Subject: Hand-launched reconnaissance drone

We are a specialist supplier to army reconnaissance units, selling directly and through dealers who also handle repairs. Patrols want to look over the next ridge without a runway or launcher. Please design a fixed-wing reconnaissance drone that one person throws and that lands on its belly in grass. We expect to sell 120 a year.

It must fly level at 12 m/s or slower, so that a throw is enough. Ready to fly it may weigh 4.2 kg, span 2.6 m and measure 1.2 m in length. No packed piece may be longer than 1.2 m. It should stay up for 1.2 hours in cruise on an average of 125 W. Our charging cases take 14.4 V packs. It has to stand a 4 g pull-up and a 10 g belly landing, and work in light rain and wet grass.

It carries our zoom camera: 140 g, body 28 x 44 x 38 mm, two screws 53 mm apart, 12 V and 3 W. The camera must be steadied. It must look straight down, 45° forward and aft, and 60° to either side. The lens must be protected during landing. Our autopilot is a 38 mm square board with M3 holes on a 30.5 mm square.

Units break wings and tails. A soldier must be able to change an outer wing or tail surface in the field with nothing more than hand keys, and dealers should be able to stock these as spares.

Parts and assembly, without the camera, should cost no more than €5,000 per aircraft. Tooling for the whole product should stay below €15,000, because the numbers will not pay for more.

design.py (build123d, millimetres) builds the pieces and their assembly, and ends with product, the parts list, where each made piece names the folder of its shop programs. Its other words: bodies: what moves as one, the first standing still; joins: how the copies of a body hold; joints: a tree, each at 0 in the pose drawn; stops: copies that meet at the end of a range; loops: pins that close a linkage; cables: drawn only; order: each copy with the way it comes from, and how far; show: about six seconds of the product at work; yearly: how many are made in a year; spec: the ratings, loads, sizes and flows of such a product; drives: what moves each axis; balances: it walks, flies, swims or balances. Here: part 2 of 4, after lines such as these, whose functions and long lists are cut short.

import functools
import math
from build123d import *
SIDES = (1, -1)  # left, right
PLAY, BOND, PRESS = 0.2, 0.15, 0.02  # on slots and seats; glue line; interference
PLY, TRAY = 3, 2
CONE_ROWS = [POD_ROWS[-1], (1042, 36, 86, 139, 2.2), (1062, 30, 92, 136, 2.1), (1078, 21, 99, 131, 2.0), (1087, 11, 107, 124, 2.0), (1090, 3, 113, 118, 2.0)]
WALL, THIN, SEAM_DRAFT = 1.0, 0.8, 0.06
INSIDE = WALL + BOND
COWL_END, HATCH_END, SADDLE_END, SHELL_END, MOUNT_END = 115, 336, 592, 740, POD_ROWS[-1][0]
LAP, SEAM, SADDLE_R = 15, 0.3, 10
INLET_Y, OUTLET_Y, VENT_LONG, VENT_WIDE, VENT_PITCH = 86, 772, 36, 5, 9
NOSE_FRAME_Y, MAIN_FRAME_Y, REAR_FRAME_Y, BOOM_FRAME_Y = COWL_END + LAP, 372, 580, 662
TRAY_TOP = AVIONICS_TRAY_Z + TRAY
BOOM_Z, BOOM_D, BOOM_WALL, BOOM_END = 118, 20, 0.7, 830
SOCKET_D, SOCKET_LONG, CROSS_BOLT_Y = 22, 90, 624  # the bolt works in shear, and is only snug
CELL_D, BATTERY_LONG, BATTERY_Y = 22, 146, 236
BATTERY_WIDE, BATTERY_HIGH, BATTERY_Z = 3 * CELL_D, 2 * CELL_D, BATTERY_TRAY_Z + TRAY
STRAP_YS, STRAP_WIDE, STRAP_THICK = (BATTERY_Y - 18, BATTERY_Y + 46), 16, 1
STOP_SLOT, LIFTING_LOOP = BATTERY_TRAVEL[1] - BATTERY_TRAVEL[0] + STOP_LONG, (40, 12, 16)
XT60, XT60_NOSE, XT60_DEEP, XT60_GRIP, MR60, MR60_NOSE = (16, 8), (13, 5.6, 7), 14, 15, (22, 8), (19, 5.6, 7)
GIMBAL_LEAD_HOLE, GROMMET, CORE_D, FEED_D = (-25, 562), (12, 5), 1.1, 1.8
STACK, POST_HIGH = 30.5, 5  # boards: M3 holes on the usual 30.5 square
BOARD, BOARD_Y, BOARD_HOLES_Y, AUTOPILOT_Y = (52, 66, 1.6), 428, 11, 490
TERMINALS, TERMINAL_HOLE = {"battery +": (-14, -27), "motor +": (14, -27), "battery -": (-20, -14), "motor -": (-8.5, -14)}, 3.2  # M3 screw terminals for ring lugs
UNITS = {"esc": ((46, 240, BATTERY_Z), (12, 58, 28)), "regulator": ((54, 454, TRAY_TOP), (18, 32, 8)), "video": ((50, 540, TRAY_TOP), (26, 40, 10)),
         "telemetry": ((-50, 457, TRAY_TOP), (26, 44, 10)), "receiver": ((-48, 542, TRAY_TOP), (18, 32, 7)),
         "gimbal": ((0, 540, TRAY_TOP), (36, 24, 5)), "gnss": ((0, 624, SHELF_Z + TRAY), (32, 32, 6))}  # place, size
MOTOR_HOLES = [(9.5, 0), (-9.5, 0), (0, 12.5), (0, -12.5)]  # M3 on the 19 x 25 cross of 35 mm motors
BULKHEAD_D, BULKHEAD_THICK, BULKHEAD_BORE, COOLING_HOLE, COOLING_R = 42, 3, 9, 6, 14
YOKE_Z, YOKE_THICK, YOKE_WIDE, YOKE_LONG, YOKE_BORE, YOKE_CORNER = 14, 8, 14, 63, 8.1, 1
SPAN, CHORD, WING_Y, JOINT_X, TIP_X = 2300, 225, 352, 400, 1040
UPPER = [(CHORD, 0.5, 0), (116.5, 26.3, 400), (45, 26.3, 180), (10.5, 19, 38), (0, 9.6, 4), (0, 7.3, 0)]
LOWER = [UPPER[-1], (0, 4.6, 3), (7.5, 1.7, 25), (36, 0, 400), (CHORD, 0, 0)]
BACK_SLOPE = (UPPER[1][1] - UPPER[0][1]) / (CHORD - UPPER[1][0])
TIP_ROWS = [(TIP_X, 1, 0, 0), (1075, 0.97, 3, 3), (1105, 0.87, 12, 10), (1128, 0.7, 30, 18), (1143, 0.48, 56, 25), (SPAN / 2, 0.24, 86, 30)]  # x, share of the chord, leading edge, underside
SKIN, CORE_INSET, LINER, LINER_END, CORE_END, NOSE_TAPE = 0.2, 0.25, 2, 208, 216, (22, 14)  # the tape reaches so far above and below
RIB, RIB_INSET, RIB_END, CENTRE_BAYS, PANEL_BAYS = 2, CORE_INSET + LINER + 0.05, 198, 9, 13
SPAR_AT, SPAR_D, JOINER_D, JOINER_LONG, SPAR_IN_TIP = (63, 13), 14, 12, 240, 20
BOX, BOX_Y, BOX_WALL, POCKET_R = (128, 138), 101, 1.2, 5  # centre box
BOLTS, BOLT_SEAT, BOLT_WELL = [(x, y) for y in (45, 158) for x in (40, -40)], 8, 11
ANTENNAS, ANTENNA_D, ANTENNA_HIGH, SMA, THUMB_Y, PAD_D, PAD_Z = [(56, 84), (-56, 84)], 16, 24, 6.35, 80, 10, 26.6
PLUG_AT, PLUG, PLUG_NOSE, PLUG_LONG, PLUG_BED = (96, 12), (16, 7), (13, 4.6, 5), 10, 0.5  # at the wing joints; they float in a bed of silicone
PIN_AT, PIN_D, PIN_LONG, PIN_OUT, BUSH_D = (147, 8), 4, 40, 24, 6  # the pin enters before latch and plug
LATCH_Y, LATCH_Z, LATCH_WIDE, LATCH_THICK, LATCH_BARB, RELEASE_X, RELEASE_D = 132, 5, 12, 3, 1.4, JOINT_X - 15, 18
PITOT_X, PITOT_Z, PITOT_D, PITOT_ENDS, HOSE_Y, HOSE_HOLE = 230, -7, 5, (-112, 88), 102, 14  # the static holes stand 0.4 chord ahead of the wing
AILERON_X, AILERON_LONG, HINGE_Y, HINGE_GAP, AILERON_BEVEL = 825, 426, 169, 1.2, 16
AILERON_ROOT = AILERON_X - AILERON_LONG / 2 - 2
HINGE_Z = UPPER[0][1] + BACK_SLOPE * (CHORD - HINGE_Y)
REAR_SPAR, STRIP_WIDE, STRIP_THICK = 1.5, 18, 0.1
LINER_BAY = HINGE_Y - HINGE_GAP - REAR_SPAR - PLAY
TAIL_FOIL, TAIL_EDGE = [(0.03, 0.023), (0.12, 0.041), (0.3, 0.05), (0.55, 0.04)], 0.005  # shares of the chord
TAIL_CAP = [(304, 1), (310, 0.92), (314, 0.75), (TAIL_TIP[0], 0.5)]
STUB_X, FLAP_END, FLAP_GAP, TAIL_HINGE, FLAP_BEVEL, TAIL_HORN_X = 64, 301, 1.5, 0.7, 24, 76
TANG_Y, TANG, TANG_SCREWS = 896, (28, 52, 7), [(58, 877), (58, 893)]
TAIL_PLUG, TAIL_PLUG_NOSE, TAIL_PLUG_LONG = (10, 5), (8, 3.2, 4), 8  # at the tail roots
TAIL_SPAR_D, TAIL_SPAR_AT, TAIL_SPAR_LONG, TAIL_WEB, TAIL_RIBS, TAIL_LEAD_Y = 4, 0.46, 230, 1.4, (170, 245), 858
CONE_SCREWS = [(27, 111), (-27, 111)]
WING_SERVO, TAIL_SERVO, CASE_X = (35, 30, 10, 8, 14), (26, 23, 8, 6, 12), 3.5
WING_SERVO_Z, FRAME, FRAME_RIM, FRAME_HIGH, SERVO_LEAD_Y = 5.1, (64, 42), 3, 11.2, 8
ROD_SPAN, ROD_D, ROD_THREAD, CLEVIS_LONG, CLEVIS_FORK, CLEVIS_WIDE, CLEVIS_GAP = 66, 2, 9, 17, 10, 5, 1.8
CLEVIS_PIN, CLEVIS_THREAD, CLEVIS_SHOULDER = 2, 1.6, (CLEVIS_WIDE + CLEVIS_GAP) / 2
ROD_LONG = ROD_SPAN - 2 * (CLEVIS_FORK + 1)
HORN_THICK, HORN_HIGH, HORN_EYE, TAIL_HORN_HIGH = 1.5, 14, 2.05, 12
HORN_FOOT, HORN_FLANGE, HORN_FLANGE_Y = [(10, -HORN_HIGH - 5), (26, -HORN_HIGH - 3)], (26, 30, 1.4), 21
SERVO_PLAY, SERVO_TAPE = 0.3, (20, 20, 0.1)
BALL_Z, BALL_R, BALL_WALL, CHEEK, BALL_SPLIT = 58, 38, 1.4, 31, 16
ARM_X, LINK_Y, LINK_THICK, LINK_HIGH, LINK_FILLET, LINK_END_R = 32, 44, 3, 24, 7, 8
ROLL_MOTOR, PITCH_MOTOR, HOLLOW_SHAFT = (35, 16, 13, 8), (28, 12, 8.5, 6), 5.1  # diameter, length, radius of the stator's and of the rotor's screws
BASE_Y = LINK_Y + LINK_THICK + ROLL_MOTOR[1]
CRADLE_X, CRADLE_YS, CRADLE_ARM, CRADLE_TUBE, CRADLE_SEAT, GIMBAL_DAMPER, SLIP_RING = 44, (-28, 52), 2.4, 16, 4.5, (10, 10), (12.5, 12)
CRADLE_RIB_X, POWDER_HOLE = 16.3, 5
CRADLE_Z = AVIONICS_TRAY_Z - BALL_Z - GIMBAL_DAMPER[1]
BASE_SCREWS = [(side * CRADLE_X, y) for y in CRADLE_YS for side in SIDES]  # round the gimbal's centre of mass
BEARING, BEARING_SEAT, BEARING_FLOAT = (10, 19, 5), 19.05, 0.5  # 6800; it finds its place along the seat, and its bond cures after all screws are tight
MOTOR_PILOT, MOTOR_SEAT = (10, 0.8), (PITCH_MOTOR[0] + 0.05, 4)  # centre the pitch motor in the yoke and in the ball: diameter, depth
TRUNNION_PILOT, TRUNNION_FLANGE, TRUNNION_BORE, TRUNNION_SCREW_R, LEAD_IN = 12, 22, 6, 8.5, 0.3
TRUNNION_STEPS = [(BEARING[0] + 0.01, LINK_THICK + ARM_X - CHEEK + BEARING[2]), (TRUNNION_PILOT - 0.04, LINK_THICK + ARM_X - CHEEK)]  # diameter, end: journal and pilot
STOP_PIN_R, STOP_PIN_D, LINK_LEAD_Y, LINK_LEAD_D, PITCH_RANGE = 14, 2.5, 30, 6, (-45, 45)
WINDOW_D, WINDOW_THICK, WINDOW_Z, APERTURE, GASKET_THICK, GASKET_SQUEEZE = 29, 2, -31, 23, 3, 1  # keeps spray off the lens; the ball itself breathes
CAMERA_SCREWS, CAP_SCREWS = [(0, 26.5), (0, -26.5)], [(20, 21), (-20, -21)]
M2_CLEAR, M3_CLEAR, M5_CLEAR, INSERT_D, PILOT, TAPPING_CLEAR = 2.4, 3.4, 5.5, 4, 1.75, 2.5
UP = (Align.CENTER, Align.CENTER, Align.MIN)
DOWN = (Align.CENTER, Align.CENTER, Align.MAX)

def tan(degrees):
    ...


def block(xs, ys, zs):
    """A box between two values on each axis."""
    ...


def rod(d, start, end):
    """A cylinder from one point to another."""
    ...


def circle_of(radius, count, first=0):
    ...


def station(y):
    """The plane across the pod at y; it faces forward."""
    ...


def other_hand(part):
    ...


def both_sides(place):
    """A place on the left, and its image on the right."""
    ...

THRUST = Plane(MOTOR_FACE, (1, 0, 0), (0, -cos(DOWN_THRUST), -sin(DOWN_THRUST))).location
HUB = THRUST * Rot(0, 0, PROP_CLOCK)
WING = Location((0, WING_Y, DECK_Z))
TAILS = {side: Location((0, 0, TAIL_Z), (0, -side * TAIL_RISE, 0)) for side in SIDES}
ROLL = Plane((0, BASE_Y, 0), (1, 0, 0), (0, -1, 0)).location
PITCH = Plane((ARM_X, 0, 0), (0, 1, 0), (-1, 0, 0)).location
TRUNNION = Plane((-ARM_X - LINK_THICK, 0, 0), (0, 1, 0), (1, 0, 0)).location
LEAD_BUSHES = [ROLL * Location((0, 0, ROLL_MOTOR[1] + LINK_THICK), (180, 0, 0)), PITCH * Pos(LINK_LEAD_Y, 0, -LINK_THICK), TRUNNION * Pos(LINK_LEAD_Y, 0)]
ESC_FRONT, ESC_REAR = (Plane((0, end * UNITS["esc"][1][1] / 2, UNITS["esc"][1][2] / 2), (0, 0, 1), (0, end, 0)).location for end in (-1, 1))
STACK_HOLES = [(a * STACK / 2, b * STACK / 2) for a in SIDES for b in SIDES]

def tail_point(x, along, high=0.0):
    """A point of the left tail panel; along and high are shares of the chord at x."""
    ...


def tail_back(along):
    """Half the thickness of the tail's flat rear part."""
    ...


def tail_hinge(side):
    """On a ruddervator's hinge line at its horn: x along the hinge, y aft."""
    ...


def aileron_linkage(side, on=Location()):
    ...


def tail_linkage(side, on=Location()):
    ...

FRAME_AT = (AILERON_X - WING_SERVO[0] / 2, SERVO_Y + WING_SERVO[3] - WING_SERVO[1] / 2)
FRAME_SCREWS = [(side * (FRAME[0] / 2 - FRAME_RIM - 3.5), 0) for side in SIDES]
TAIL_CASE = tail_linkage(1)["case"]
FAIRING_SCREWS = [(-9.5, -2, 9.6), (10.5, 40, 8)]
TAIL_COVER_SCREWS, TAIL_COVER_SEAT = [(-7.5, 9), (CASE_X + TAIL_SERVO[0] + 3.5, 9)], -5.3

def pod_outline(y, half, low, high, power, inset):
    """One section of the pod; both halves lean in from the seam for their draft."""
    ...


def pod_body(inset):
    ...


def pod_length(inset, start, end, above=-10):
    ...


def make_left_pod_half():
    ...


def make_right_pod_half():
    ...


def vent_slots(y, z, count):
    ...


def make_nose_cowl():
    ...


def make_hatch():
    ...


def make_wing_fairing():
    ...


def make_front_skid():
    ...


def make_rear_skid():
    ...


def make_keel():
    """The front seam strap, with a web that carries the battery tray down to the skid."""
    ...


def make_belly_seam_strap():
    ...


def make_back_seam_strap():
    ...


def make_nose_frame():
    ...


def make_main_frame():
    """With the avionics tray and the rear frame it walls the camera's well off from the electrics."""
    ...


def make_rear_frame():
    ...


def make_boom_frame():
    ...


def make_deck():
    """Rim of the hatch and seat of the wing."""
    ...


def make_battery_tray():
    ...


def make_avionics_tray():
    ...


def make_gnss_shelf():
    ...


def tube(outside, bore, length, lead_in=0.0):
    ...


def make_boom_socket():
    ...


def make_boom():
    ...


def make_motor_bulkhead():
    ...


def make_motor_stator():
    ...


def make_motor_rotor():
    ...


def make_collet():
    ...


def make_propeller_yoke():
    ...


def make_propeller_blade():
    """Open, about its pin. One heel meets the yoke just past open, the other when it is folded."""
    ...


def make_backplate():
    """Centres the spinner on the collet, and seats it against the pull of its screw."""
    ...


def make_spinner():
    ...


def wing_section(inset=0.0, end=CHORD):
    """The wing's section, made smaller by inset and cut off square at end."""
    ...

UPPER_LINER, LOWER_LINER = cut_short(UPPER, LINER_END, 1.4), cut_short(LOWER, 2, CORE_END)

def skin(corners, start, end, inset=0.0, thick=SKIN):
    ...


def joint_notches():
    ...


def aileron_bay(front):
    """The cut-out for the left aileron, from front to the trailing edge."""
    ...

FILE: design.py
def panel_liner(corners):
    with BuildPart() as liner:
        add(skin(corners, JOINT_X + PLY, TIP_X - PLY, CORE_INSET, LINER))
        add(aileron_bay(LINER_BAY), mode=Mode.SUBTRACT)
        if corners is LOWER_LINER:
            with BuildSketch(Plane((*FRAME_AT, 0))):
                RectangleRounded(FRAME[0] + PLAY, FRAME[1] + PLAY, POCKET_R)
            extrude(amount=FRAME_HIGH, mode=Mode.SUBTRACT)
    return liner.part


def make_left_wing_upper_liner():
    return panel_liner(UPPER_LINER)


def make_right_wing_upper_liner():
    return other_hand(make_left_wing_upper_liner())


def make_left_wing_lower_liner():
    return panel_liner(LOWER_LINER)


def make_right_wing_lower_liner():
    return other_hand(make_left_wing_lower_liner())


def make_left_wing_upper_skin():
    with BuildPart() as sheet:
        add(skin(UPPER, JOINT_X + SEAM, TIP_X - SEAM))
        add(joint_notches(), mode=Mode.SUBTRACT)
        add(aileron_bay(HINGE_Y - HINGE_GAP), mode=Mode.SUBTRACT)
    return sheet.part


def make_right_wing_upper_skin():
    return other_hand(make_left_wing_upper_skin())


def make_left_wing_lower_skin():
    with BuildPart() as sheet:
        add(skin(LOWER, JOINT_X + SEAM, TIP_X - SEAM))
        add(joint_notches(), mode=Mode.SUBTRACT)
        add(aileron_bay(HINGE_Y - HINGE_GAP), mode=Mode.SUBTRACT)
        with BuildSketch(Plane((*FRAME_AT, 0))):
            RectangleRounded(*(size - 2 * (FRAME_RIM - SEAM) for size in FRAME), POCKET_R)
        extrude(amount=1, both=True, mode=Mode.SUBTRACT)
    return sheet.part


def make_right_wing_lower_skin():
    return other_hand(make_left_wing_lower_skin())


def rib_outline(end, inset=CORE_INSET):
    with BuildSketch() as rib:
        add(wing_section(inset, end))
        with Locations(SPAR_AT):
            Circle((SPAR_D + PLAY) / 2, mode=Mode.SUBTRACT)
        with Locations((34, 12)):
            SlotOverall(28, 11, mode=Mode.SUBTRACT)
    return rib.sketch


def foam_rib(end, over_servo=False):
    with BuildPart() as rib:
        with BuildSketch(Plane.YZ):
            add(rib_outline(end, RIB_INSET))
            with Locations((140, 10)):
                SlotOverall(32, 8, mode=Mode.SUBTRACT)
            if over_servo:
                with Locations((FRAME_AT[1], 0)):
                    Rectangle(WING_SERVO[1] + 4, 2 * (FRAME_HIGH + BOND), mode=Mode.SUBTRACT)
            else:
                with Locations((HOSE_Y, 11)):  # leads and hoses
                    SlotOverall(30, 10, mode=Mode.SUBTRACT)
        extrude(amount=RIB / 2, both=True)
    return rib.part


def make_wing_rib():
    return foam_rib(RIB_END)


def make_short_rib():
    return foam_rib(HINGE_Y - HINGE_GAP - REAR_SPAR)


def make_servo_rib():
    return foam_rib(HINGE_Y - HINGE_GAP - REAR_SPAR, over_servo=True)


def make_joint_rib():
    with BuildPart() as rib:
        with BuildSketch(Plane.YZ):
            add(rib_outline(CORE_END - 4))
            with Locations((168, 6.5)):
                SlotOverall(22, 6, mode=Mode.SUBTRACT)
            with Locations((115, 11)):
                Circle(5.5, mode=Mode.SUBTRACT)
            with Locations(PIN_AT):
                Circle((BUSH_D + BOND) / 2, mode=Mode.SUBTRACT)
            with Locations(PLUG_AT):
                Rectangle(PLUG[0] + 2 * PLUG_BED, PLUG[1] + 2 * PLUG_BED, mode=Mode.SUBTRACT)
            with Locations((LATCH_Y, LATCH_Z - 0.1)):
                Rectangle(LATCH_WIDE + 1, LATCH_THICK + 2.4, align=(Align.CENTER, Align.MIN), mode=Mode.SUBTRACT)
        extrude(amount=PLY / 2, both=True)
    return rib.part


def make_tip_rib():
    with BuildPart() as rib:
        with BuildSketch(Plane.YZ):
            add(rib_outline(HINGE_Y - HINGE_GAP))
            with Locations((110, 11)):
                SlotOverall(60, 10, mode=Mode.SUBTRACT)
        extrude(amount=PLY / 2, both=True)
    return rib.part


def make_rear_spar():
    with BuildPart() as spar:
        Box(TIP_X - PLY - AILERON_ROOT, REAR_SPAR, HINGE_Z + BACK_SLOPE * HINGE_GAP - 2 * CORE_INSET, align=(Align.CENTER, Align.MAX, Align.MIN))
    return spar.part


def tip_outline(x, share, lead, rise, wall):
    profile = wing_section(wall / share, CHORD - 12 * wall / share).outer_wire()
    return Plane((x, lead, rise), (0, 1, 0), (1, 0, 0)) * profile.scale(share, about=(0, 0, 0))


@functools.cache
def make_left_wing_tip():
    room = Solid.make_loft([tip_outline(x - 0.06 * k * k, *row, THIN + 0.02 * k * k) for k, (x, *row) in enumerate(TIP_ROWS[:-1])])
    socket = rod(SPAR_D + 2.4, (TIP_X - 1, *SPAR_AT), (TIP_X + SPAR_IN_TIP, *SPAR_AT))
    web = block((TIP_X - 1, TIP_X + SPAR_IN_TIP), (SPAR_AT[0] - 1, SPAR_AT[0] + 1), (-1, 30))
    root = block((TIP_X - 1, TIP_X + THIN), (0, CHORD), (-1, 30))
    with BuildPart() as tip:
        add(Solid.make_loft([tip_outline(*row, 0) for row in TIP_ROWS]))
        add(room.cut(root, socket, web), mode=Mode.SUBTRACT)
        add(rod(SPAR_D + PLAY, (TIP_X, *SPAR_AT), (TIP_X + SPAR_IN_TIP + 1, *SPAR_AT)), mode=Mode.SUBTRACT)
        with BuildSketch(Plane.YZ.offset(TIP_X)):  # the powder leaves here
            with Locations((34, 12), (110, 11)):
                SlotOverall(28, 10)
        extrude(amount=2 * THIN, mode=Mode.SUBTRACT)
    return tip.part


def make_right_wing_tip():
    return other_hand(make_left_wing_tip())


def make_left_latch():
    """Bonded behind the panel's root rib; its barb drops behind the centre section's rib, and a finger lifts it from below with 5 N."""
    root, near, far, heights = 22, LATCH_Y - LATCH_WIDE / 2 - 4, PIN_AT[0] + 4, (RIB_INSET, 13)
    catch, top = -PLY - PLAY, LATCH_Z + LATCH_THICK
    with BuildPart() as latch:
        add(block((PLY, root + 6), (near, far), heights))
        add(block((PLY + 2, root), (near + 2.5, PIN_AT[0] - 4), heights), mode=Mode.SUBTRACT)
        add(block((PLY, root), (near + 2.5, PIN_AT[0] - 4), (0, top + 2)), mode=Mode.SUBTRACT)
        with BuildSketch(station(LATCH_Y)):
            Polygon((root, LATCH_Z), (root, top), (-14, top), (-17, top - 0.8), (-17, LATCH_Z + 0.8), (-14, LATCH_Z), (catch - 5, LATCH_Z),
                    (catch - 1.5, LATCH_Z - LATCH_BARB), (catch, LATCH_Z - LATCH_BARB), (catch, LATCH_Z), align=None)
        extrude(amount=LATCH_WIDE / 2, both=True)
        add(rod(PIN_D + PLAY, (0, *PIN_AT), (PIN_LONG - PIN_OUT, *PIN_AT)), mode=Mode.SUBTRACT)
    return latch.part


def make_locating_pin():
    with BuildPart() as dowel:
        with BuildSketch(Plane.XZ):
            with BuildLine():
                nose = RadiusArc((0.5, 0), (PIN_D / 2, 6), -13)
                Polyline(nose @ 1, (PIN_D / 2, PIN_LONG - LEAD_IN), (PIN_D / 2 - LEAD_IN, PIN_LONG), (0, PIN_LONG), (0, 0), nose @ 0)
            make_face()
        revolve()
    return dowel.part


def make_right_latch():
    return other_hand(make_left_latch())


def aileron_section():
    top = HINGE_Y + HINGE_GAP
    with BuildSketch() as profile:
        Polygon((top, HINGE_Z), (top + HINGE_Z * tan(AILERON_BEVEL), 0), (CHORD, 0), (CHORD, HINGE_Z), align=None)
        add(wing_section(CORE_INSET, CORE_END), mode=Mode.INTERSECT)
    return profile.sketch


def horn_slot():
    """In the aileron's underside."""
    with BuildSketch(Plane((0, HINGE_Y + (HORN_FOOT[0][0] + HORN_FOOT[1][0]) / 2, 0))) as slot:
        SlotCenterToCenter(HORN_FOOT[1][0] - HORN_FOOT[0][0], HORN_THICK + PLAY, rotation=90)
    return slot.sketch


def make_aileron_core():
    with BuildPart() as core:
        extrude(Plane.YZ * aileron_section(), AILERON_LONG / 2, both=True)
        extrude(horn_slot(), -HORN_FOOT[0][1] - HORN_HIGH, mode=Mode.SUBTRACT)
    return core.part


def make_aileron_upper_skin():
    with BuildPart() as sheet:
        with Locations((0, HINGE_GAP)):
            Box(AILERON_LONG, (CHORD - HINGE_Y) * math.hypot(1, BACK_SLOPE) - HINGE_GAP, SKIN, align=(Align.CENTER, Align.MIN, Align.MAX))
    return sheet.part


def make_aileron_lower_skin():
    with BuildPart() as sheet:
        with Locations((0, CHORD)):
            Box(AILERON_LONG, CHORD - HINGE_Y - HINGE_GAP - HINGE_Z * tan(AILERON_BEVEL), SKIN, align=(Align.CENTER, Align.MAX, Align.MIN))
        extrude(horn_slot(), 1, mode=Mode.SUBTRACT)
    return sheet.part


def hinge_strip(length):
    with BuildPart() as strip:
        Box(length, STRIP_WIDE, STRIP_THICK, align=UP)
    return strip.part


def make_aileron_hinge_strip():
    return hinge_strip(AILERON_LONG)


def make_ruddervator_hinge_strip():
    return hinge_strip(FLAP_END - TAIL_HORN_X)


def make_pitot_pylon():
    with BuildPart() as pylon:
        with BuildSketch(Plane((0, PITOT_ENDS[1], 0))):
            Ellipse(9, 34)
        with BuildSketch(Plane((0, PITOT_ENDS[1], PITOT_Z - 4.5))):
            Ellipse(6, 26)
        loft()
        add(rod(PITOT_D + BOND, (0, 0, PITOT_Z), (0, PITOT_ENDS[1], PITOT_Z)), mode=Mode.SUBTRACT)
        with BuildSketch(Plane((0, PITOT_ENDS[1] + 8, 0))):  # the hoses rise here
            RectangleRounded(7, 20, 2)
        extrude(amount=PITOT_Z - 3, mode=Mode.SUBTRACT)
    return pylon.part


def make_pitot_probe():
    with BuildPart() as probe:
        Cylinder(PITOT_D / 2, PITOT_ENDS[1] - PITOT_ENDS[0], align=UP)
        fillet(probe.edges().sort_by(Axis.Z)[-1], 1.6)
        Hole(0.6)
    return probe.part


# Servos and linkages

def servo_case(tall, wide, thick, near, _arm):
    with BuildPart() as case:  # the kind without lugs, taped by its case
        add(block((CASE_X, CASE_X + tall), (-near, wide - near), (-thick / 2, thick / 2)))
        fillet(case.edges().filter_by(Axis.X), 1)
        add(rod(4.06, (0, 0, 0), (CASE_X + 6, 0, 0)), mode=Mode.SUBTRACT)
    return case.part


def servo_arm(length):
    with BuildPart() as arm:
        with BuildSketch(Plane.YZ):
            Circle(3.2)
            Polygon((3, 0), (2.2, length), (-2.2, length), (-3, 0), align=None)
            with Locations((0, length)):
                Circle(2.2)
                Circle(HORN_EYE / 2, mode=Mode.SUBTRACT)
        extrude(amount=HORN_THICK / 2, both=True)
        add(rod(6.4, (0, 0, 0), (CASE_X - 0.2, 0, 0)))
        add(rod(4, (-2, 0, 0), (CASE_X + 5.9, 0, 0)))
    return arm.part


def make_servo_frame():
    tall, wide, thick = WING_SERVO[:3]
    with BuildPart() as frame:
        with BuildSketch(Plane.XY.offset(CORE_INSET)):  # flange, bonded to the skin
            RectangleRounded(*FRAME, POCKET_R)
        extrude(amount=1.6)
        with BuildSketch():
            RectangleRounded(*(size - 2 * FRAME_RIM for size in FRAME), POCKET_R)
        extrude(amount=1)
        with BuildSketch():
            RectangleRounded(tall + 2 * CASE_X + 3, wide + 2.6, 1)
            SlotCenterToCenter(2 * FRAME_SCREWS[0][0], 5.5)
        extrude(amount=FRAME_HIGH)
        with BuildSketch():  # the case is taped to the floor; the arm swings beyond two shoulders
            with Locations((-CASE_X, 0)):
                Rectangle(tall + 2 * SERVO_PLAY, wide + 2 * SERVO_PLAY)
            Rectangle(tall + 2 * CASE_X, wide - 5)
        extrude(amount=thick + PLAY, mode=Mode.SUBTRACT)
        with Locations((tall / 2, 0)):
            Box(2.5, FRAME[1] - 2 * FRAME_RIM - 1, thick / 2, align=UP, mode=Mode.SUBTRACT)
        with Locations(*[(-tall / 2 - CASE_X, side * SERVO_LEAD_Y, WING_SERVO_Z + 1) for side in SIDES]):
            Box(6, 8, 7, mode=Mode.SUBTRACT)
        with Locations(*FRAME_SCREWS):
            Hole(PILOT / 2)
    return frame.part


def hood(rows, wall, foot):
    """A streamlined hump along y; each row is y, half width and height. It reaches down to foot."""
    outlines = []
    for y, half, high in rows:
        half, high = half - wall, high - wall
        crown = Edge.make_three_point_arc((half, y, high - half), (0, y, high), (-half, y, high - half))
        outlines.append(Wire([crown, *Wire.make_polygon([crown @ 1, (-half, y, foot), (half, y, foot), crown @ 0], close=False).edges()]))
    return Solid.make_loft(outlines)


@functools.cache
def make_left_servo_cover():
    rows = [(-32, 3, 5), (-16, 5.5, 17), (2, 6, 20), (26, 6, 20.5)]
    shaft = aileron_linkage(1)["shaft"]
    with BuildPart() as cover:
        add(hood(rows, 0, -2).moved(shaft))
        split(bisect_by=Plane.XY, keep=Keep.BOTTOM)
        with BuildSketch(Plane((*FRAME_AT, 0))):
            RectangleRounded(*FRAME, POCKET_R)
        extrude(amount=-WALL)
        add(hood(rows, WALL, -3).moved(shaft), mode=Mode.SUBTRACT)
        with Locations(FRAME_AT), Locations(*FRAME_SCREWS):
            Hole(TAPPING_CLEAR / 2, 2)
    return cover.part


def make_right_servo_cover():
    return other_hand(make_left_servo_cover())


def make_horn():
    """About its eye; the foot is bonded into the flap."""
    with BuildPart() as horn:
        with BuildSketch(Plane.YZ) as plan:
            Polygon((-6, 0), (HORN_FOOT[0][0], 3 - HORN_HIGH), *HORN_FOOT, (HORN_FOOT[1][0], 1 - HORN_HIGH), (0.5, 4.5), align=None)
            fillet(plan.vertices().sort_by(Axis.X)[:2], 2.5)
            fillet(plan.vertices().filter_by(lambda v: v.X > 9), 1.6)
            Circle(HORN_EYE / 2, mode=Mode.SUBTRACT)
        extrude(amount=HORN_THICK / 2, both=True)
    return horn.part


def make_aileron_horn():
    """Its flange spreads the rod's load over the aileron's skin."""
    with BuildPart() as horn:
        add(make_horn())
        with BuildSketch(Plane((0, HORN_FLANGE_Y, -HORN_HIGH))):
            RectangleRounded(*HORN_FLANGE[:2], POCKET_R)
        extrude(amount=HORN_FLANGE[2])
    return horn.part


def make_pushrod():
    with BuildPart() as pushrod:
        Cylinder(ROD_D / 2, ROD_LONG, rotation=(90, 0, 0))
        chamfer(pushrod.edges().filter_by(GeomType.CIRCLE), 0.2)
    return pushrod.part


def make_clevis():
    with BuildPart() as clevis:
        with BuildSketch(Plane.YZ):
            Circle(2)
            Rectangle(CLEVIS_FORK + 1, 4, align=(Align.MIN, Align.CENTER))
            Circle(CLEVIS_THREAD / 2, mode=Mode.SUBTRACT)
        extrude(amount=CLEVIS_WIDE / 2, both=True)
        add(rod(HORN_EYE, (0, 0, 0), (CLEVIS_WIDE, 0, 0)), mode=Mode.SUBTRACT)  # the pin passes this cheek, and screws into the other
        add(rod(3.8, (0, CLEVIS_FORK, 0), (0, CLEVIS_LONG, 0)))
        Box(CLEVIS_GAP, 2 * (CLEVIS_FORK - 1), 6, mode=Mode.SUBTRACT)
        add(rod(ROD_D, (0, CLEVIS_FORK - 1, 0), (0, CLEVIS_LONG, 0)), mode=Mode.SUBTRACT)
    return clevis.part


def make_clevis_pin():
    """Its shoulder seats on the threaded cheek, so that it cannot close the fork."""
    with BuildPart() as pivot:
        add(screw(CLEVIS_THREAD, CLEVIS_WIDE, 3, 1.1, 1.3, 0.3))
        Cylinder(CLEVIS_PIN / 2, CLEVIS_SHOULDER, align=DOWN)
    return pivot.part


# Tail

def tail_outline(x, wall=0.0, end=1.0, share=1.0):
    """The tail's section at x, made smaller by wall, cut off at end, and shrunk to share for the round tip."""
    def point(along, high, side):
        return tail_point(x, 0.6 + (along - 0.6) * share, side * high * share) + Vector(0, 1.5 * wall * (along < 0.1), -side * wall)

    upper, lower = ([point(*p, side) for p in (*TAIL_FOIL, (end, tail_back(end)))] for side in SIDES)
    nose = [*upper[-2::-1], point(0, 0, 0), *lower[:-1]]
    steps = [-4.2, -3.05, -1.95, -1, 0, 1, 1.95, 3.05, 4.2]
    return Wire([Edge.make_spline(nose, parameters=steps), *Wire.make_polygon([*lower[-2:], *upper[:-3:-1]], close=False).edges()])


def tail_body(start, stop, wall=0.0, end=1.0):
    return Solid.make_loft([tail_outline(x, wall, end) for x in (start, stop)], ruled=True)


def tail_spar_axis():
    start = tail_point(STUB_X - TANG[0] + 1, TAIL_SPAR_AT)
    return Plane(start, z_dir=tail_point(FLAP_END, TAIL_SPAR_AT) - start)


def tail_plug_seat(margin, inward):
    wide, high = (size / 2 + margin for size in TAIL_PLUG)
    return block((STUB_X - inward, STUB_X + 4), (TAIL_LEAD_Y - wide, TAIL_LEAD_Y + wide), (-high, high))


def tail_cover_room(play):
    tall, wide, thick, near, _ = TAIL_SERVO
    with BuildPart() as room:
        with BuildSketch(Plane(TAIL_CASE * Pos(sum(x for x, _ in TAIL_COVER_SCREWS) / 2, wide / 2 - near, -thick / 2 - 0.1))):
            RectangleRounded(tall + 22 + play, wide + 3 + play, 3)
        extrude(amount=-8)
    return room.part


@functools.cache
def make_left_tail_panel():
    tall, wide, thick, near, _ = TAIL_SERVO
    hinge, spar = Plane(tail_hinge(1)), tail_spar_axis()
    seat = [block((-5, CASE_X + tall + 1.2), (-near - 1.2, wide - near + 1.2), (-10, 10)), block((-12.5, tall + 12), (-near - 2.6, wide - near + 2.6), (-10, -3)),
            *[rod(6, (x, y, -10), (x, y, 10)) for x, y, *_ in TAIL_COVER_SCREWS + FAIRING_SCREWS]]
    web = Plane(spar.origin, spar.z_dir, (0, 0, 1)) * block((0, TAIL_SPAR_LONG - 1), (-TAIL_WEB / 2, TAIL_WEB / 2), (-10, 10))  # bonds the spar to both skins
    ribs = [block((x, x + WALL), (0, SPAN), (-10, 10)).cut(rod(5, tail_point(x - 2, 0.25), tail_point(x + 3, 0.25))) for x in TAIL_RIBS]
    room = tail_body(STUB_X + 2.5, FLAP_END, THIN, TAIL_HINGE - 0.03).cut(web, *ribs, *[solid.moved(TAIL_CASE) for solid in seat])
    bay = block((-50, 300), (-HINGE_GAP, 100), (-20, 20)).moved(hinge.location) & block((0, FLAP_END + FLAP_GAP), (0, SPAN), (-20, 20))
    with BuildPart() as panel:
        add(tail_body(STUB_X, TAIL_CAP[0][0]))
        add(Solid.make_loft([tail_outline(x, share=share) for x, share in TAIL_CAP]))
        add(room, mode=Mode.SUBTRACT)
        add(bay, mode=Mode.SUBTRACT)
        with Locations((STUB_X, TANG_Y)):
            Box(*TANG, align=(Align.MAX, Align.CENTER, Align.CENTER))
        chamfer(panel.faces().sort_by(Axis.X)[0].edges(), 0.8)
        add(rod(TAIL_SPAR_D + PLAY, spar.origin - spar.z_dir * 5, spar.origin + spar.z_dir * TAIL_SPAR_LONG), mode=Mode.SUBTRACT)
        add(tail_plug_seat(PLAY / 2, 1), mode=Mode.SUBTRACT)
        with Locations(*TANG_SCREWS):
            Hole(INSERT_D / 2)
        pocket = [block((CASE_X - SERVO_PLAY, CASE_X + tall + SERVO_PLAY), (-near - SERVO_PLAY, wide - near + SERVO_PLAY), (-10, thick / 2 + SERVO_TAPE[2])),
                  block((-3.5, CASE_X), (-near + 1, wide - near - 3), (-10, thick / 2)), block((-1.5, 1.5), (-near, near), (0, 12)),
                  block((tall - TAIL_PLUG[0], tall + 1), (-near - 4, 0), (-thick / 2, 2))]  # the lead passes here with its plug
        add([solid.moved(TAIL_CASE) for solid in pocket], mode=Mode.SUBTRACT)
        add(tail_cover_room(2 * PLAY), mode=Mode.SUBTRACT)
        add([rod(PILOT, (x, y, -10), (x, y, 3)).moved(TAIL_CASE) for x, y in TAIL_COVER_SCREWS], mode=Mode.SUBTRACT)
        add([rod(PILOT, (x, y, z - 8), (x, y, z)).moved(TAIL_CASE) for x, y, z in FAIRING_SCREWS], mode=Mode.SUBTRACT)
    return panel.part


def make_right_tail_panel():
    return other_hand(make_left_tail_panel())


@functools.cache
def make_left_ruddervator():
    link = tail_linkage(1)
    room = Solid.make_loft([Wire.make_polygon([tail_point(x, along, side * tail_back(along)) - Vector(0, 0, side * THIN)
                                               for along, side in ((0.755, 1), (0.88, 1), (0.88, -1), (0.755, -1))])
                            for x in (TAIL_HORN_X + 3, FLAP_END + 1)], ruled=True)
    with BuildPart() as flap:
        add(tail_body(STUB_X + FLAP_GAP, FLAP_END))
        split(bisect_by=Plane(link["hinge"] * Pos(0, HINGE_GAP, 0) * Rot(FLAP_BEVEL - 90, 0, 0)))
        add(room, mode=Mode.SUBTRACT)
        add(rod(4, (14, 0, -4.4), (14, 12, -4.4)).moved(link["hinge"]), mode=Mode.SUBTRACT)  # the powder leaves here
        (front, deep), (rear, shallow) = HORN_FOOT
        with BuildSketch(Plane(link["horn"] * Plane.YZ.location)):
            Polygon((front - 0.1, deep - 0.1), (rear + 0.1, shallow - 0.1), (rear + 0.1, 0), (front - 0.1, 0), align=None)
        extrude(amount=(HORN_THICK + PLAY) / 2, both=True, mode=Mode.SUBTRACT)
    return flap.part


def make_right_ruddervator():
    return other_hand(make_left_ruddervator())


def make_left_tail_cover():
    with BuildPart() as cover:
        add(tail_cover_room(0))
        add(tail_body(STUB_X, FLAP_END), mode=Mode.INTERSECT)
        with Locations(*[TAIL_CASE * Location((x, y, TAIL_COVER_SEAT - 4), (180, 0, 0)) for x, y in TAIL_COVER_SCREWS]):
            CounterBoreHole(TAPPING_CLEAR / 2, 2.4, 4)
    return cover.part


def make_right_tail_cover():
    return other_hand(make_left_tail_cover())


@functools.cache
def make_left_rod_fairing():
    rows = [(-26, 3, 3), (-10, 6, 16), (10, 6.8, 18.8), (48, 7.2, 21)]
    with BuildPart() as fairing:
        add(hood(rows, 0, -1).moved(TAIL_CASE))
        for x, y, z in FAIRING_SCREWS:  # ears
            with BuildSketch(Plane(TAIL_CASE).offset(z)):
                SlotCenterPoint((x / 2, y), (x, y), 5.5)
                with Locations((x, y)):
                    Circle(TAPPING_CLEAR / 2, mode=Mode.SUBTRACT)
            extrude(amount=-z)
        add(hood(rows, 1.2, -2).moved(TAIL_CASE), mode=Mode.SUBTRACT)
        add(tail_body(STUB_X, FLAP_END, -0.02), mode=Mode.SUBTRACT)
    return fairing.part


def make_right_rod_fairing():
    return other_hand(make_left_rod_fairing())


def on_both_tails(*solids):
    left = [solid.moved(TAILS[1]) for solid in solids]
    return [*left, *[solid.mirror(Plane.YZ) for solid in left]]


def make_tail_mount():
    """The rear of the body: bonded over the boom, with a stub and a socket for each tail panel."""
    deep, wide, thick = TANG
    sockets = on_both_tails(block((STUB_X - deep - 2, STUB_X + 1), (TANG_Y - wide / 2 - 2, TANG_Y + wide / 2 + 2), (-thick / 2 - 2, thick / 2 + 2)),
                            block((STUB_X - 18, STUB_X + 2), (TANG_Y - wide / 2 - 1, TANG_Y + 9), (-9, 0)), tail_plug_seat(1.5, TAIL_PLUG_LONG - 2))
    with BuildPart() as webs:
        with BuildSketch(station(BOOM_END)):
            Rectangle(200, 300)
            with Locations((29, 106), (-29, 106), (0, 86)):
                Circle(14, mode=Mode.SUBTRACT)
        extrude(amount=-1.2)
        with BuildSketch(station(TANG_Y + 8)):
            Rectangle(200, 300)
            with Locations((0, 102)):
                Ellipse(32, 25, mode=Mode.SUBTRACT)
        extrude(amount=-1.5)
        add(rod(BOOM_D + 2.6, (0, BOOM_END - 36, BOOM_Z), (0, BOOM_END + 1, BOOM_Z)))
        add(block((-0.6, 0.6), (BOOM_END - 36, BOOM_END + 1), (BOOM_Z, 156)))
        add(block((-21, 21), (OUTLET_Y - 23, BOOM_END - 35), (139.5, 156)))
        add(block((-1, 1), (SHELL_END + 8, MOUNT_END - 1), (0, 156)).cut(pod_body(6)))  # spine and keel
        add(block((-60, 60), (SHELL_END + 8, MOUNT_END - 1), (102, 103.6)).cut(pod_body(5)))  # stringers
        add([rod(6, (x, MOUNT_END - 9, z), (x, MOUNT_END, z)) for x, z in CONE_SCREWS])
    with BuildPart() as mount:
        add(pod_length(0, SHELL_END + SEAM, MOUNT_END))
        add(pod_length(INSIDE, SHELL_END - LAP, SHELL_END + 2))
        add(on_both_tails(tail_body(36, STUB_X)))
        add(pod_length(THIN, SHELL_END + 3, MOUNT_END - 1.5).cut(webs.part, *sockets), mode=Mode.SUBTRACT)
        add(pod_length(INSIDE + THIN, SHELL_END - LAP - 1, SHELL_END + 6), mode=Mode.SUBTRACT)
        add([room.cut(webs.part, *sockets) for room in on_both_tails(tail_body(40, STUB_X - 1.2, WALL, 0.88))], mode=Mode.SUBTRACT)
        add(on_both_tails(block((STUB_X - deep - 0.5, STUB_X + 1), (TANG_Y - wide / 2 - PLAY, TANG_Y + wide / 2 + PLAY), (-thick / 2, thick / 2 + PLAY)),
                          tail_plug_seat(PLAY / 2, TAIL_PLUG_LONG + 1)), mode=Mode.SUBTRACT)
        with Locations(*[TAILS[side] * Location((side * x, y, -thick / 2 - 8), (180, 0, 0)) for side in SIDES for x, y in TANG_SCREWS]):
            CounterBoreHole(M3_CLEAR / 2, 3.2, 6, 9)
        add(rod(BOOM_D + PLAY, (0, BOOM_END - 40, BOOM_Z), (0, BOOM_END, BOOM_Z)), mode=Mode.SUBTRACT)
        add(rod(BOOM_D - 3, (0, BOOM_END - 1, BOOM_Z), (0, BOOM_END + 3, BOOM_Z)), mode=Mode.SUBTRACT)
        extrude(vent_slots(OUTLET_Y, 166, 4), -32, mode=Mode.SUBTRACT)
        with BuildSketch(station(MOUNT_END)):
            with Locations((0, CONE_SCREWS[0][1])):
                Circle(20)
            with Locations(*CONE_SCREWS):
                Circle(PILOT / 2)
        extrude(amount=10, mode=Mode.SUBTRACT)
    return mount.part


def make_tail_cone():
    tunnels = [rod(7, (x, MOUNT_END - 1, z), (x, MOUNT_END + 70, z)) for x, z in CONE_SCREWS]
    room = Solid.make_loft([pod_outline(y - 0.3 * k, *rest, 0.9) for k, (y, *rest) in enumerate(CONE_ROWS[:-1])])
    with BuildPart() as cone:
        add(Solid.make_loft([pod_outline(*row, 0) for row in CONE_ROWS]))
        add(room.cut(*tunnels, block((-50, 50), (MOUNT_END - 1, MOUNT_END + WALL), (0, 150))), mode=Mode.SUBTRACT)
        with Locations(Location((0, MOUNT_END, CONE_SCREWS[0][1]), (90, 0, 0))):  # spigot
            Cylinder(20 - PLAY, 3, align=UP)
            Cylinder(18.5, 8, mode=Mode.SUBTRACT)
        add([rod(5, (x, MOUNT_END + 2, z), (x, MOUNT_END + 70, z)) for x, z in CONE_SCREWS], mode=Mode.SUBTRACT)
        add([rod(TAPPING_CLEAR, (x, MOUNT_END - 1, z), (x, MOUNT_END + 3, z)) for x, z in CONE_SCREWS], mode=Mode.SUBTRACT)
    return cone.part


# Gimbal

def gimbal_stator(d, length, screw_r, _rotor_r):
    with BuildPart() as stator:
        Cylinder(d / 2, 4, align=UP)
        Cylinder(d / 2 - 3, length - 4.2, align=UP)
        Hole(3.53)
        with PolarLocations(screw_r, 3):
            Hole(1, 3.8)
    return stator.part


def make_pitch_motor_stator():
    with BuildPart() as stator:
        add(gimbal_stator(*PITCH_MOTOR))
        Cylinder(MOTOR_PILOT[0] / 2 - 0.02, MOTOR_PILOT[1], align=DOWN)
        chamfer(stator.edges().sort_by(Axis.Z)[0], 0.2)
        Hole(HOLLOW_SHAFT / 2)
    return stator.part


def gimbal_rotor(d, length, _stator_r, screw_r):
    with BuildPart() as rotor:
        with BuildSketch(Plane.XZ):
            Polygon((HOLLOW_SHAFT / 2, 0.5), (3.5, 0.5), (3.5, length - 4), (d / 2 - 2.7, length - 4), (d / 2 - 2.7, 4.3), (d / 2, 4.3), (d / 2, length - 0.6),
                    (d / 2 - 0.6, length), (HOLLOW_SHAFT / 2, length), align=None)
        revolve()
        with Locations((0, 0, length)), PolarLocations(screw_r, 3):
            Hole(1, 3.8)
    return rotor.part

def make_gimbal_base():
    """A cradle on four dampers: a cross tube leads the roll motor's moment into two arms beside the ball."""
    tube_y, tube_z, half = BASE_Y + LINK_THICK / 2, CRADLE_Z - CRADLE_TUBE / 2, CRADLE_X + CRADLE_ARM / 2
    with BuildPart() as base:
        with BuildSketch(Plane(ROLL)):
            Circle(ROLL_MOTOR[0] / 2)
            Polygon((ROLL_MOTOR[0] / 2, 0), (21, tube_z), (-21, tube_z), (-ROLL_MOTOR[0] / 2, 0), align=None)
        extrude(amount=-LINK_THICK)
        with BuildSketch(*[Plane.YZ.offset(side * CRADLE_RIB_X) for side in SIDES]):
            Polygon((BASE_Y + 1, 0), (BASE_Y + 8, 0), (BASE_Y + 13, 18), (BASE_Y + 8, tube_z), (BASE_Y + 1, tube_z), align=None)
        extrude(amount=1, both=True)
        with BuildSketch(*[Plane.YZ.offset(side * CRADLE_X) for side in SIDES]):
            Polygon((CRADLE_YS[0], CRADLE_Z - 6), (tube_y, CRADLE_Z - CRADLE_TUBE + 1), (tube_y, CRADLE_Z - 1), (CRADLE_YS[0], CRADLE_Z - 1), align=None)
        extrude(amount=CRADLE_ARM / 2, both=True)
        add(rod(CRADLE_TUBE, (-half, tube_y, tube_z), (half, tube_y, tube_z)))
        for x, y in BASE_SCREWS:
            with Locations((x, y, CRADLE_Z)):
                Cylinder(GIMBAL_DAMPER[0] / 2, CRADLE_TUBE if y > 0 else 7, align=DOWN)
        add(rod(CRADLE_TUBE - 2 * BOX_WALL, (-half - 5, tube_y, tube_z), (half + 5, tube_y, tube_z)), mode=Mode.SUBTRACT)
        with BuildSketch(*[Plane.YZ.offset(side * x) for side in SIDES for x in (CRADLE_RIB_X, CRADLE_X)]):  # webs keep the tube round at its ribs and arms
            with Locations((tube_y, tube_z)):
                Circle((CRADLE_TUBE - BOX_WALL) / 2)
                Circle(POWDER_HOLE / 2, mode=Mode.SUBTRACT)
        extrude(amount=CRADLE_ARM / 2, both=True)
        with Locations(ROLL * Pos(0, 0, -LINK_THICK)):
            Cylinder(SLIP_RING[0] / 2 + 1.8, 8, align=DOWN)
            Cylinder((SLIP_RING[0] + BOND) / 2, 8, align=DOWN, mode=Mode.SUBTRACT)
            Hole(4, 10)
            with PolarLocations(ROLL_MOTOR[2], 3):
                Hole(M2_CLEAR / 2, 10)
        with Locations(*[Location((x, y, CRADLE_Z - CRADLE_TUBE), (180, 0, 0)) for x, y in BASE_SCREWS]):
            CounterBoreHole(M3_CLEAR / 2, 3.2, CRADLE_TUBE - CRADLE_SEAT)
    return base.part


def camera_yoke_plan():
    with BuildSketch() as plan:
        with Locations((0, LINK_Y + LINK_THICK)):
            RectangleRounded(2 * (ARM_X + LINK_THICK), 100, LINK_FILLET + LINK_THICK, align=(Align.CENTER, Align.MAX))
        with Locations((0, LINK_Y)):
            RectangleRounded(2 * ARM_X, 100, LINK_FILLET, align=(Align.CENTER, Align.MAX), mode=Mode.SUBTRACT)
        with Locations((0, -LINK_HIGH / 2)):
            Rectangle(100, 100, align=(Align.CENTER, Align.MAX), mode=Mode.SUBTRACT)
    return plan.sketch


def camera_yoke_holes():
    """Each as its place on a face, looking in, and its diameter. Both seats of the pitch axis are reamed from one side."""
    roll, pitch = ROLL * Pos(0, 0, ROLL_MOTOR[1]), PITCH * Pos(0, 0, -LINK_THICK)
    return {"clear": [*[(roll * Pos(x, y), M2_CLEAR) for x, y in circle_of(ROLL_MOTOR[3], 3)], *[(pitch * Pos(x, y), M2_CLEAR) for x, y in circle_of(PITCH_MOTOR[2], 3)],
                      *[(place, LINK_LEAD_D) for place in LEAD_BUSHES]],
            "reamed": [(TRUNNION, TRUNNION_PILOT), (PITCH * Rot(180, 0, 0), MOTOR_PILOT[0]), (TRUNNION * Pos(STOP_PIN_R, 0), STOP_PIN_D - PRESS)],
            "tapped": [(TRUNNION * Pos(x, y), 2) for x, y in circle_of(TRUNNION_SCREW_R, 2, 90)]}


def make_camera_yoke():
    with BuildPart() as yoke:
        extrude(camera_yoke_plan(), LINK_HIGH / 2, both=True)
        fillet(yoke.edges().filter_by(Axis.X).group_by(Axis.Y)[0], LINK_END_R)
        for place, d in sum(camera_yoke_holes().values(), []):
            with Locations(place):
                Hole(d / 2, LINK_THICK + 1)
    return yoke.part


def make_trunnion():
    with BuildPart() as trunnion:
        Cylinder(TRUNNION_FLANGE / 2, LINK_THICK, align=DOWN)
        for d, end in TRUNNION_STEPS:
            Cylinder(d / 2, end, align=UP)
        rims = trunnion.edges().filter_by(GeomType.CIRCLE).group_by(Axis.Z)
        chamfer([rims[-1][0], rims[-2].sort_by(SortBy.RADIUS)[-1]], LEAD_IN)
        Hole(TRUNNION_BORE / 2)
        with PolarLocations(TRUNNION_SCREW_R, 2, 90):
            Hole(M2_CLEAR / 2)
    return trunnion.part


def ball(wall, low, high):
    with BuildPart() as globe:
        Sphere(BALL_R - wall, rotation=(0, 0, 120))
        add(block((wall - CHEEK, CHEEK - wall), (-BALL_R - 1, BALL_R + 1), (low, high)), mode=Mode.INTERSECT)
    return globe.part


def make_camera_ball():
    floor, seat = ARM_X - PITCH_MOTOR[1], WINDOW_Z - GASKET_THICK + GASKET_SQUEEZE
    bosses = [rod(PITCH_MOTOR[0] + 5, (floor - LINK_THICK, 0, 0), (CHEEK, 0, 0)), rod(BEARING[1] + 5, (-CHEEK, 0, 0), (BEARING[2] + 2 - CHEEK, 0, 0)),
              rod(2 * STOP_PIN_R + 6, (-CHEEK, 0, 0), (3.5 - CHEEK, 0, 0)), *[rod(6, (x, y, -BALL_R), (x, y, 0)) for x, y in CAMERA_SCREWS],
              *[rod(7, (x, y, -BALL_R), (x, y, BALL_R)) for x, y in CAP_SCREWS]]
    with BuildPart() as housing:
        add(ball(0, seat - 1.5, BALL_SPLIT))
        add(ball(BALL_WALL, WINDOW_Z + WINDOW_THICK, BALL_SPLIT + 3).cut(*bosses), mode=Mode.SUBTRACT)
        add([rod(WINDOW_D + 2 * PLAY, (0, 0, seat), (0, 0, seat + 5)), rod(APERTURE, (0, 0, -BALL_R), (0, 0, seat))], mode=Mode.SUBTRACT)
        with Locations(PITCH):
            Hole(PITCH_MOTOR[0] / 2 + 0.5, PITCH_MOTOR[1] - MOTOR_SEAT[1])
            Hole(MOTOR_SEAT[0] / 2, PITCH_MOTOR[1])
            with PolarLocations(PITCH_MOTOR[3], 3):
                Hole(M2_CLEAR / 2, ARM_X)
        with Locations(Plane.YZ.offset(-CHEEK)):
            Hole(BEARING_SEAT / 2, BEARING[2] + BEARING_FLOAT)
            Hole(BEARING[1] / 2 - 1, 10)
        with BuildSketch(Plane.YZ.offset(-CHEEK)):  # the stop pin's groove ends just beyond the range
            with BuildLine(mode=Mode.PRIVATE):
                sweep_of_pin = CenterArc((0, 0), STOP_PIN_R, PITCH_RANGE[0], PITCH_RANGE[1] - PITCH_RANGE[0])
            SlotArc(sweep_of_pin, STOP_PIN_D + 0.8)
        extrude(amount=2.4, mode=Mode.SUBTRACT)
        with Locations(*CAMERA_SCREWS):
            Hole(PILOT / 2, 9)
        with Locations(*[(x, y, BALL_SPLIT) for x, y in CAP_SCREWS]):
            CounterBoreHole(PILOT / 2, 2.55, 1.2, 9)
    return housing.part


def make_camera_cap():
    with BuildPart() as cap:
        add(ball(0, BALL_SPLIT, BALL_R + 1))
        add(ball(BALL_WALL, BALL_SPLIT - 1, BALL_R).cut(*[rod(7, (x, y, 0), (x, y, BALL_R)) for x, y in CAP_SCREWS]), mode=Mode.SUBTRACT)
        with Locations(*[(x, y, BALL_SPLIT) for x, y in CAP_SCREWS]):
            Cylinder(2.25, 1, align=DOWN)
        with Locations(*[(x, y, BALL_R) for x, y in CAP_SCREWS]):
            CounterBoreHole(TAPPING_CLEAR / 2, 2.4, BALL_R - BALL_SPLIT - 2)
    return cap.part


def make_window():
    with BuildPart() as window:
        Cylinder(WINDOW_D / 2, WINDOW_THICK, align=UP)
    return window.part


def make_window_gasket():
    return tube(WINDOW_D, APERTURE, GASKET_THICK)


def make_camera():
    front = WINDOW_Z + WINDOW_THICK
    with BuildPart() as camera:
        add(block((-14, 14), (-22, 22), (-17, 21)))
        fillet(camera.edges().filter_by(Axis.Z), 3)
        with BuildSketch(Plane.XY.offset(front)):  # the lens hood presses the window on its gasket
            Circle(WINDOW_D / 2 - 0.5)
            Circle(APERTURE / 2 - 1, mode=Mode.SUBTRACT)
        extrude(amount=13)
        add(rod(18, (0, 0, front + 2), (0, 0, 0)))
        with BuildSketch():
            SlotCenterToCenter(2 * CAMERA_SCREWS[0][1], 6, rotation=90)
            with Locations(*CAMERA_SCREWS):
                Circle(TAPPING_CLEAR / 2, mode=Mode.SUBTRACT)
        extrude(amount=2)
    return camera.part


# Electrics

def make_power_board():
    with BuildPart() as board:
        with BuildSketch():
            RectangleRounded(*BOARD[:2], 2)
            with Locations((0, BOARD_HOLES_Y)), Locations(*STACK_HOLES):
                Circle(1.6, mode=Mode.SUBTRACT)
            with Locations(*TERMINALS.values()):
                Circle(TERMINAL_HOLE / 2, mode=Mode.SUBTRACT)
        extrude(amount=BOARD[2])
    return board.part


def make_autopilot():
    with BuildPart() as autopilot:
        with BuildSketch():
            RectangleRounded(38, 38, 3)
            with Locations(*STACK_HOLES):
                Circle(1.6, mode=Mode.SUBTRACT)
        extrude(amount=BOARD[2])
        Box(20, 20, 7, align=UP)
        with PolarLocations(16, 4):  # rows of sockets
            Box(6, 22, 6, align=UP)
    return autopilot.part


def unit(size, fins=0, patch=0):
    """A cased electronic unit with a socket at each end; some have cooling fins or a patch antenna."""
    wide, long, high = size
    with BuildPart() as case:
        Box(wide, long, high, align=UP)
        fillet(case.edges().filter_by(Axis.Z), 2)
        with Locations((0, 0, high / 2)):
            Box(min(wide - 4, 14), long + 4, 4)
        with Locations((0, 0, high)):
            if fins:
                with GridLocations(wide / (fins + 1), 1, fins, 1):
                    Box(1.4, long - 6, 4, mode=Mode.SUBTRACT)
            if patch:
                Box(patch, patch, 4, align=UP)
    return case.part


def make_motor_controller():
    wide, long, high = UNITS["esc"][1]
    with BuildPart() as case:
        Box(wide, long, high, align=UP)
        fillet(case.edges().filter_by(Axis.Z), 2)
        with Locations((0, 0, high)), GridLocations(wide / 4, 1, 3, 1):
            Box(1.4, long - 20, 4, mode=Mode.SUBTRACT)
        for place, nose in ((ESC_FRONT, MR60_NOSE), (ESC_REAR, XT60_NOSE)):
            extrude(place * keyed(*nose[:2]), -nose[2], mode=Mode.SUBTRACT)
    return case.part


def make_battery():
    """Twelve sleeved 21700 cells: three wide, two high and two long."""
    with BuildPart() as pack:
        with BuildSketch(Plane.XZ):
            with Locations((0, BATTERY_HIGH / 2)):
                with GridLocations(CELL_D, CELL_D, 3, 2):
                    RectangleRounded(CELL_D, CELL_D, CELL_D / 2 - 1)
                RectangleRounded(BATTERY_WIDE - 5, BATTERY_HIGH - 5, CELL_D / 2)
        extrude(amount=BATTERY_LONG / 2, both=True)
        with BuildSketch(Plane.XZ), Locations((0, BATTERY_HIGH)):  # a loop of webbing under the sleeve lifts it out
            SlotOverall(LIFTING_LOOP[0], 2 * LIFTING_LOOP[2])
            SlotOverall(LIFTING_LOOP[0] - 2 * STRAP_THICK, 2 * (LIFTING_LOOP[2] - STRAP_THICK), mode=Mode.SUBTRACT)
        extrude(amount=LIFTING_LOOP[1] / 2, both=True)
    return pack.part


def make_battery_strap():
    with BuildPart() as strap:
        with BuildSketch(Plane.XZ) as loop:
            with Locations((0, -TRAY)):
                Rectangle(BATTERY_WIDE, BATTERY_HIGH + TRAY, align=(Align.CENTER, Align.MIN))
            fillet(loop.vertices().group_by(Axis.Y)[-1], CELL_D / 2 - 1)
            inner = loop.face()
            offset(amount=STRAP_THICK)
            add(inner, mode=Mode.SUBTRACT)
        extrude(amount=STRAP_WIDE / 2, both=True)
    return strap.part


def keyed(wide, high):
    with BuildSketch() as outline:
        Rectangle(wide, high)
        chamfer(outline.vertices().group_by(Axis.X)[-1], high / 4)
    return outline.sketch


def socket(size, nose, deep, flange=0):
    """Its mouth is at z = 0."""
    with BuildPart() as shell:
        Box(*size, deep, align=DOWN)
        if flange:
            with Locations((0, 0, -PLY)):
                Box(size[0] + 2 * flange, size[1] + 2 * flange, 1, align=DOWN)
        extrude(keyed(*nose[:2]), -nose[2], mode=Mode.SUBTRACT)
    return shell.part


def plug(size, nose, long, loop=False, flange=0):
    with BuildPart() as shell:
        Box(*size, long, align=UP)
        fillet(shell.edges().filter_by(Axis.Z), 1.5)
        extrude(keyed(nose[0] + PRESS, nose[1] + PRESS), -nose[2])
        chamfer(shell.faces().sort_by(Axis.Z)[0].edges(), 0.5)
        if flange:
            with Locations((0, 0, PLY)):
                Box(size[0] + 2 * flange, size[1] + 2 * flange, 1, align=UP)
        if loop:
            with Locations((0, 0, long)):
                Torus(5, 2, rotation=(90, 0, 0))
    return shell.part


def make_antenna():
    with BuildPart() as antenna:
        Cone(ANTENNA_D / 2, ANTENNA_D / 2 - 1.5, ANTENNA_HIGH, align=UP)
        fillet(antenna.edges().sort_by(Axis.Z)[-1], 4)
        Hole(SMA / 2, 7)
    return antenna.part


# Standard parts

def screw(d, length, head_d, head_high, key, crown):
    with BuildPart() as fastener:
        Cylinder(head_d / 2, head_high, align=UP)
        fillet(fastener.edges().sort_by(Axis.Z)[-1], crown)
        Cylinder(d / 2, length, align=DOWN)
        with BuildSketch(Plane.XY.offset(head_high)):
            RegularPolygon(key / 2, 6, major_radius=False)
        extrude(amount=-0.55 * head_high, mode=Mode.SUBTRACT)
    return fastener.part


def button_screw(length):
    return screw(3, length, 5.7, 1.65, 2, 1.4)  # ISO 7380 M3


def cap_screw(d, length):
    return screw(d, length, {2: 3.8, 3: 5.5}[d], d, d - 0.5, 0.2)  # ISO 4762


def tapping_screw(length):
    return screw(2.2, length, 4.2, 1.8, 1.5, 0.8)


def nut(d, flats, high, collar=0.0):
    with BuildPart() as fastener:
        with BuildSketch():
            RegularPolygon(flats / 2, 6, major_radius=False)
        extrude(amount=high)
        if collar:
            Cylinder(flats / 2 - 0.3, high + collar, align=UP)
        Hole(d / 2)
    return fastener.part


def pin(d, length):
    with BuildPart() as dowel:
        Cylinder(d / 2, length, align=UP)
        chamfer(dowel.edges().filter_by(GeomType.CIRCLE), d / 10)
    return dowel.part


def make_insert():
    with BuildPart() as bush:
        Cylinder(INSERT_D / 2, 4, align=DOWN)
        Hole(1.5)
    return bush.part


def make_cable_bush():
    with BuildPart() as bush:
        Cylinder((LINK_LEAD_D + PRESS) / 2, LINK_THICK - PLAY, align=UP)
        Cylinder(LINK_LEAD_D / 2 + 1, 0.6, align=DOWN)
        Hole(LINK_LEAD_D / 2 - 0.5)
    return bush.part


def make_grommet():
    with BuildPart() as grommet:
        Cylinder(GROMMET[0] / 2, TRAY, align=UP)
        with Locations((0, 0, -1.5), (0, 0, TRAY)):
            Cylinder(GROMMET[0] / 2 + 2, 1.5, align=UP)
        Hole(GROMMET[1] / 2)
    return grommet.part


def make_tee_nut():
    with BuildPart() as tee:
        Cylinder(7.5, 1.2, align=DOWN)
        Cylinder(3.25, PLY - PLAY, align=UP)
        Cylinder(4, 3, align=DOWN)
        Hole(2.5)
    return tee.part


def make_thumb_screw():
    with BuildPart() as thumb:
        Cylinder(7, 4, align=UP)
        with PolarLocations(7.4, 12):
            Hole(1)
        Cylinder(1.5, 10, align=DOWN)
    return thumb.part


def post(sides, d=7, high=POST_HIGH):
    """M3, a stud below and a thread above: hexagonal in brass, round in rubber."""
    with BuildPart() as pillar:
        with BuildSketch():
            RegularPolygon(2.75, sides, major_radius=False) if sides else Circle(d / 2)
        extrude(amount=high)
        Cylinder(1.5, 5, align=DOWN)
        with Locations((0, 0, high)):
            Hole(1.5, 4.2)
    return pillar.part


FLIP, ALONG_X, ALONG_Y = Rot(180, 0, 0), Rot(0, 90, 0), Rot(-90, 0, 0)
OUTBOARD = {side: Plane((0, 0, 0), (0, 1, 0), (side, 0, 0)).location for side in SIDES}
TANG_PLACES = [TAILS[side] * Pos(side * x, y, -TANG[2] / 2) * FLIP for side in SIDES for x, y in TANG_SCREWS]
TAIL_PLUGS = [TAILS[side] * Pos(side * STUB_X, TAIL_LEAD_Y) * OUTBOARD[side] for side in SIDES]
BOARD_Z = TRAY_TOP + POST_HIGH

if __name__ == "__main__":
    joint_rib, insert, m2_screw, short_tapping, long_tapping = make_joint_rib(), make_insert(), cap_screw(2, 6), tapping_screw(6.5), tapping_screw(9.5)
    blade, clevis, horn, pushrod = make_propeller_blade(), make_clevis(), make_horn(), make_pushrod()
    ailerons = [WING * Pos(side * AILERON_X, 0, 0) for side in SIDES]
    servo_frames = [WING * Pos(side * FRAME_AT[0], FRAME_AT[1]) * Rot(0, 0, 90 - 90 * side) for side in SIDES]
    tail_spar, wing_rib, short_rib = tail_spar_axis(), make_wing_rib(), make_short_rib()
    servo_floors = [*[place * Pos(-CASE_X, 0, WING_SERVO_Z + WING_SERVO[2] / 2) for place in servo_frames],
                    *both_sides(TAILS[1] * TAIL_CASE * Pos(CASE_X + TAIL_SERVO[0] / 2, TAIL_SERVO[1] / 2 - TAIL_SERVO[3], TAIL_SERVO[2] / 2))]
    assembly = Compound(children=[
        make_left_pod_half(),  # Left pod half-1
        make_right_pod_half(),  # Right pod half-1
        make_nose_cowl(),  # Nose cowl-1
        make_hatch(),  # Hatch-1
        make_wing_fairing(),  # Wing fairing-1
        make_front_skid(),  # Front skid-1
        make_rear_skid(),  # Rear skid-1
        make_keel(),  # Keel-1
        make_belly_seam_strap(),  # Belly seam strap-1
        make_back_seam_strap(),  # Back seam strap-1
        make_nose_frame(),  # Nose frame-1
        make_main_frame(),  # Main frame-1
        make_rear_frame(),  # Rear frame-1
        make_boom_frame(),  # Boom frame-1
        make_deck(),  # Deck-1
        make_battery_tray(),  # Battery tray-1
        make_avionics_tray(),  # Avionics tray-1
        make_gnss_shelf(),  # GNSS shelf-1
        *[WING * Pos(x, y, -PLY) * make_tee_nut() for x, y in BOLTS],  # Tee nut
        Pos(0, REAR_FRAME_Y, BOOM_Z) * ALONG_Y * make_boom_socket(),  # Boom socket-1
        Pos(0, REAR_FRAME_Y, BOOM_Z) * ALONG_Y * make_boom(),  # Boom-1
        Pos(SOCKET_D / 2, CROSS_BOLT_Y, BOOM_Z) * ALONG_X * cap_screw(3, 30),  # Cross bolt-1
        Pos(-SOCKET_D / 2, CROSS_BOLT_Y, BOOM_Z) * OUTBOARD[-1] * nut(3, 5.5, 2.4, 1.6),  # Lock nut-1
        make_tail_mount(),  # Tail mount-1
        make_tail_cone(),  # Tail cone-1

        THRUST * make_motor_bulkhead(),  # Motor bulkhead-1
        THRUST * make_motor_stator(),  # Motor stator-1
        THRUST * make_motor_rotor(),  # Motor rotor-1
        *[THRUST * Pos(x, y, BULKHEAD_THICK) * button_screw(8) for x, y in MOTOR_HOLES],  # Motor screw, thread lock
        HUB * make_collet(),  # Collet-1
        HUB * Pos(0, 0, YOKE_Z) * make_backplate(),  # Backplate-1
        HUB * Pos(0, 0, YOKE_Z) * make_propeller_yoke(),  # Propeller yoke-1
        HUB * Pos(0, 0, YOKE_Z + YOKE_THICK) * tube(16, 8.4, 1.6),  # Collet washer-1
        HUB * Pos(0, 0, YOKE_Z + YOKE_THICK + 1.6) * nut(8, 13, 4),  # Collet nut-1
        HUB * make_spinner(),  # Spinner-1
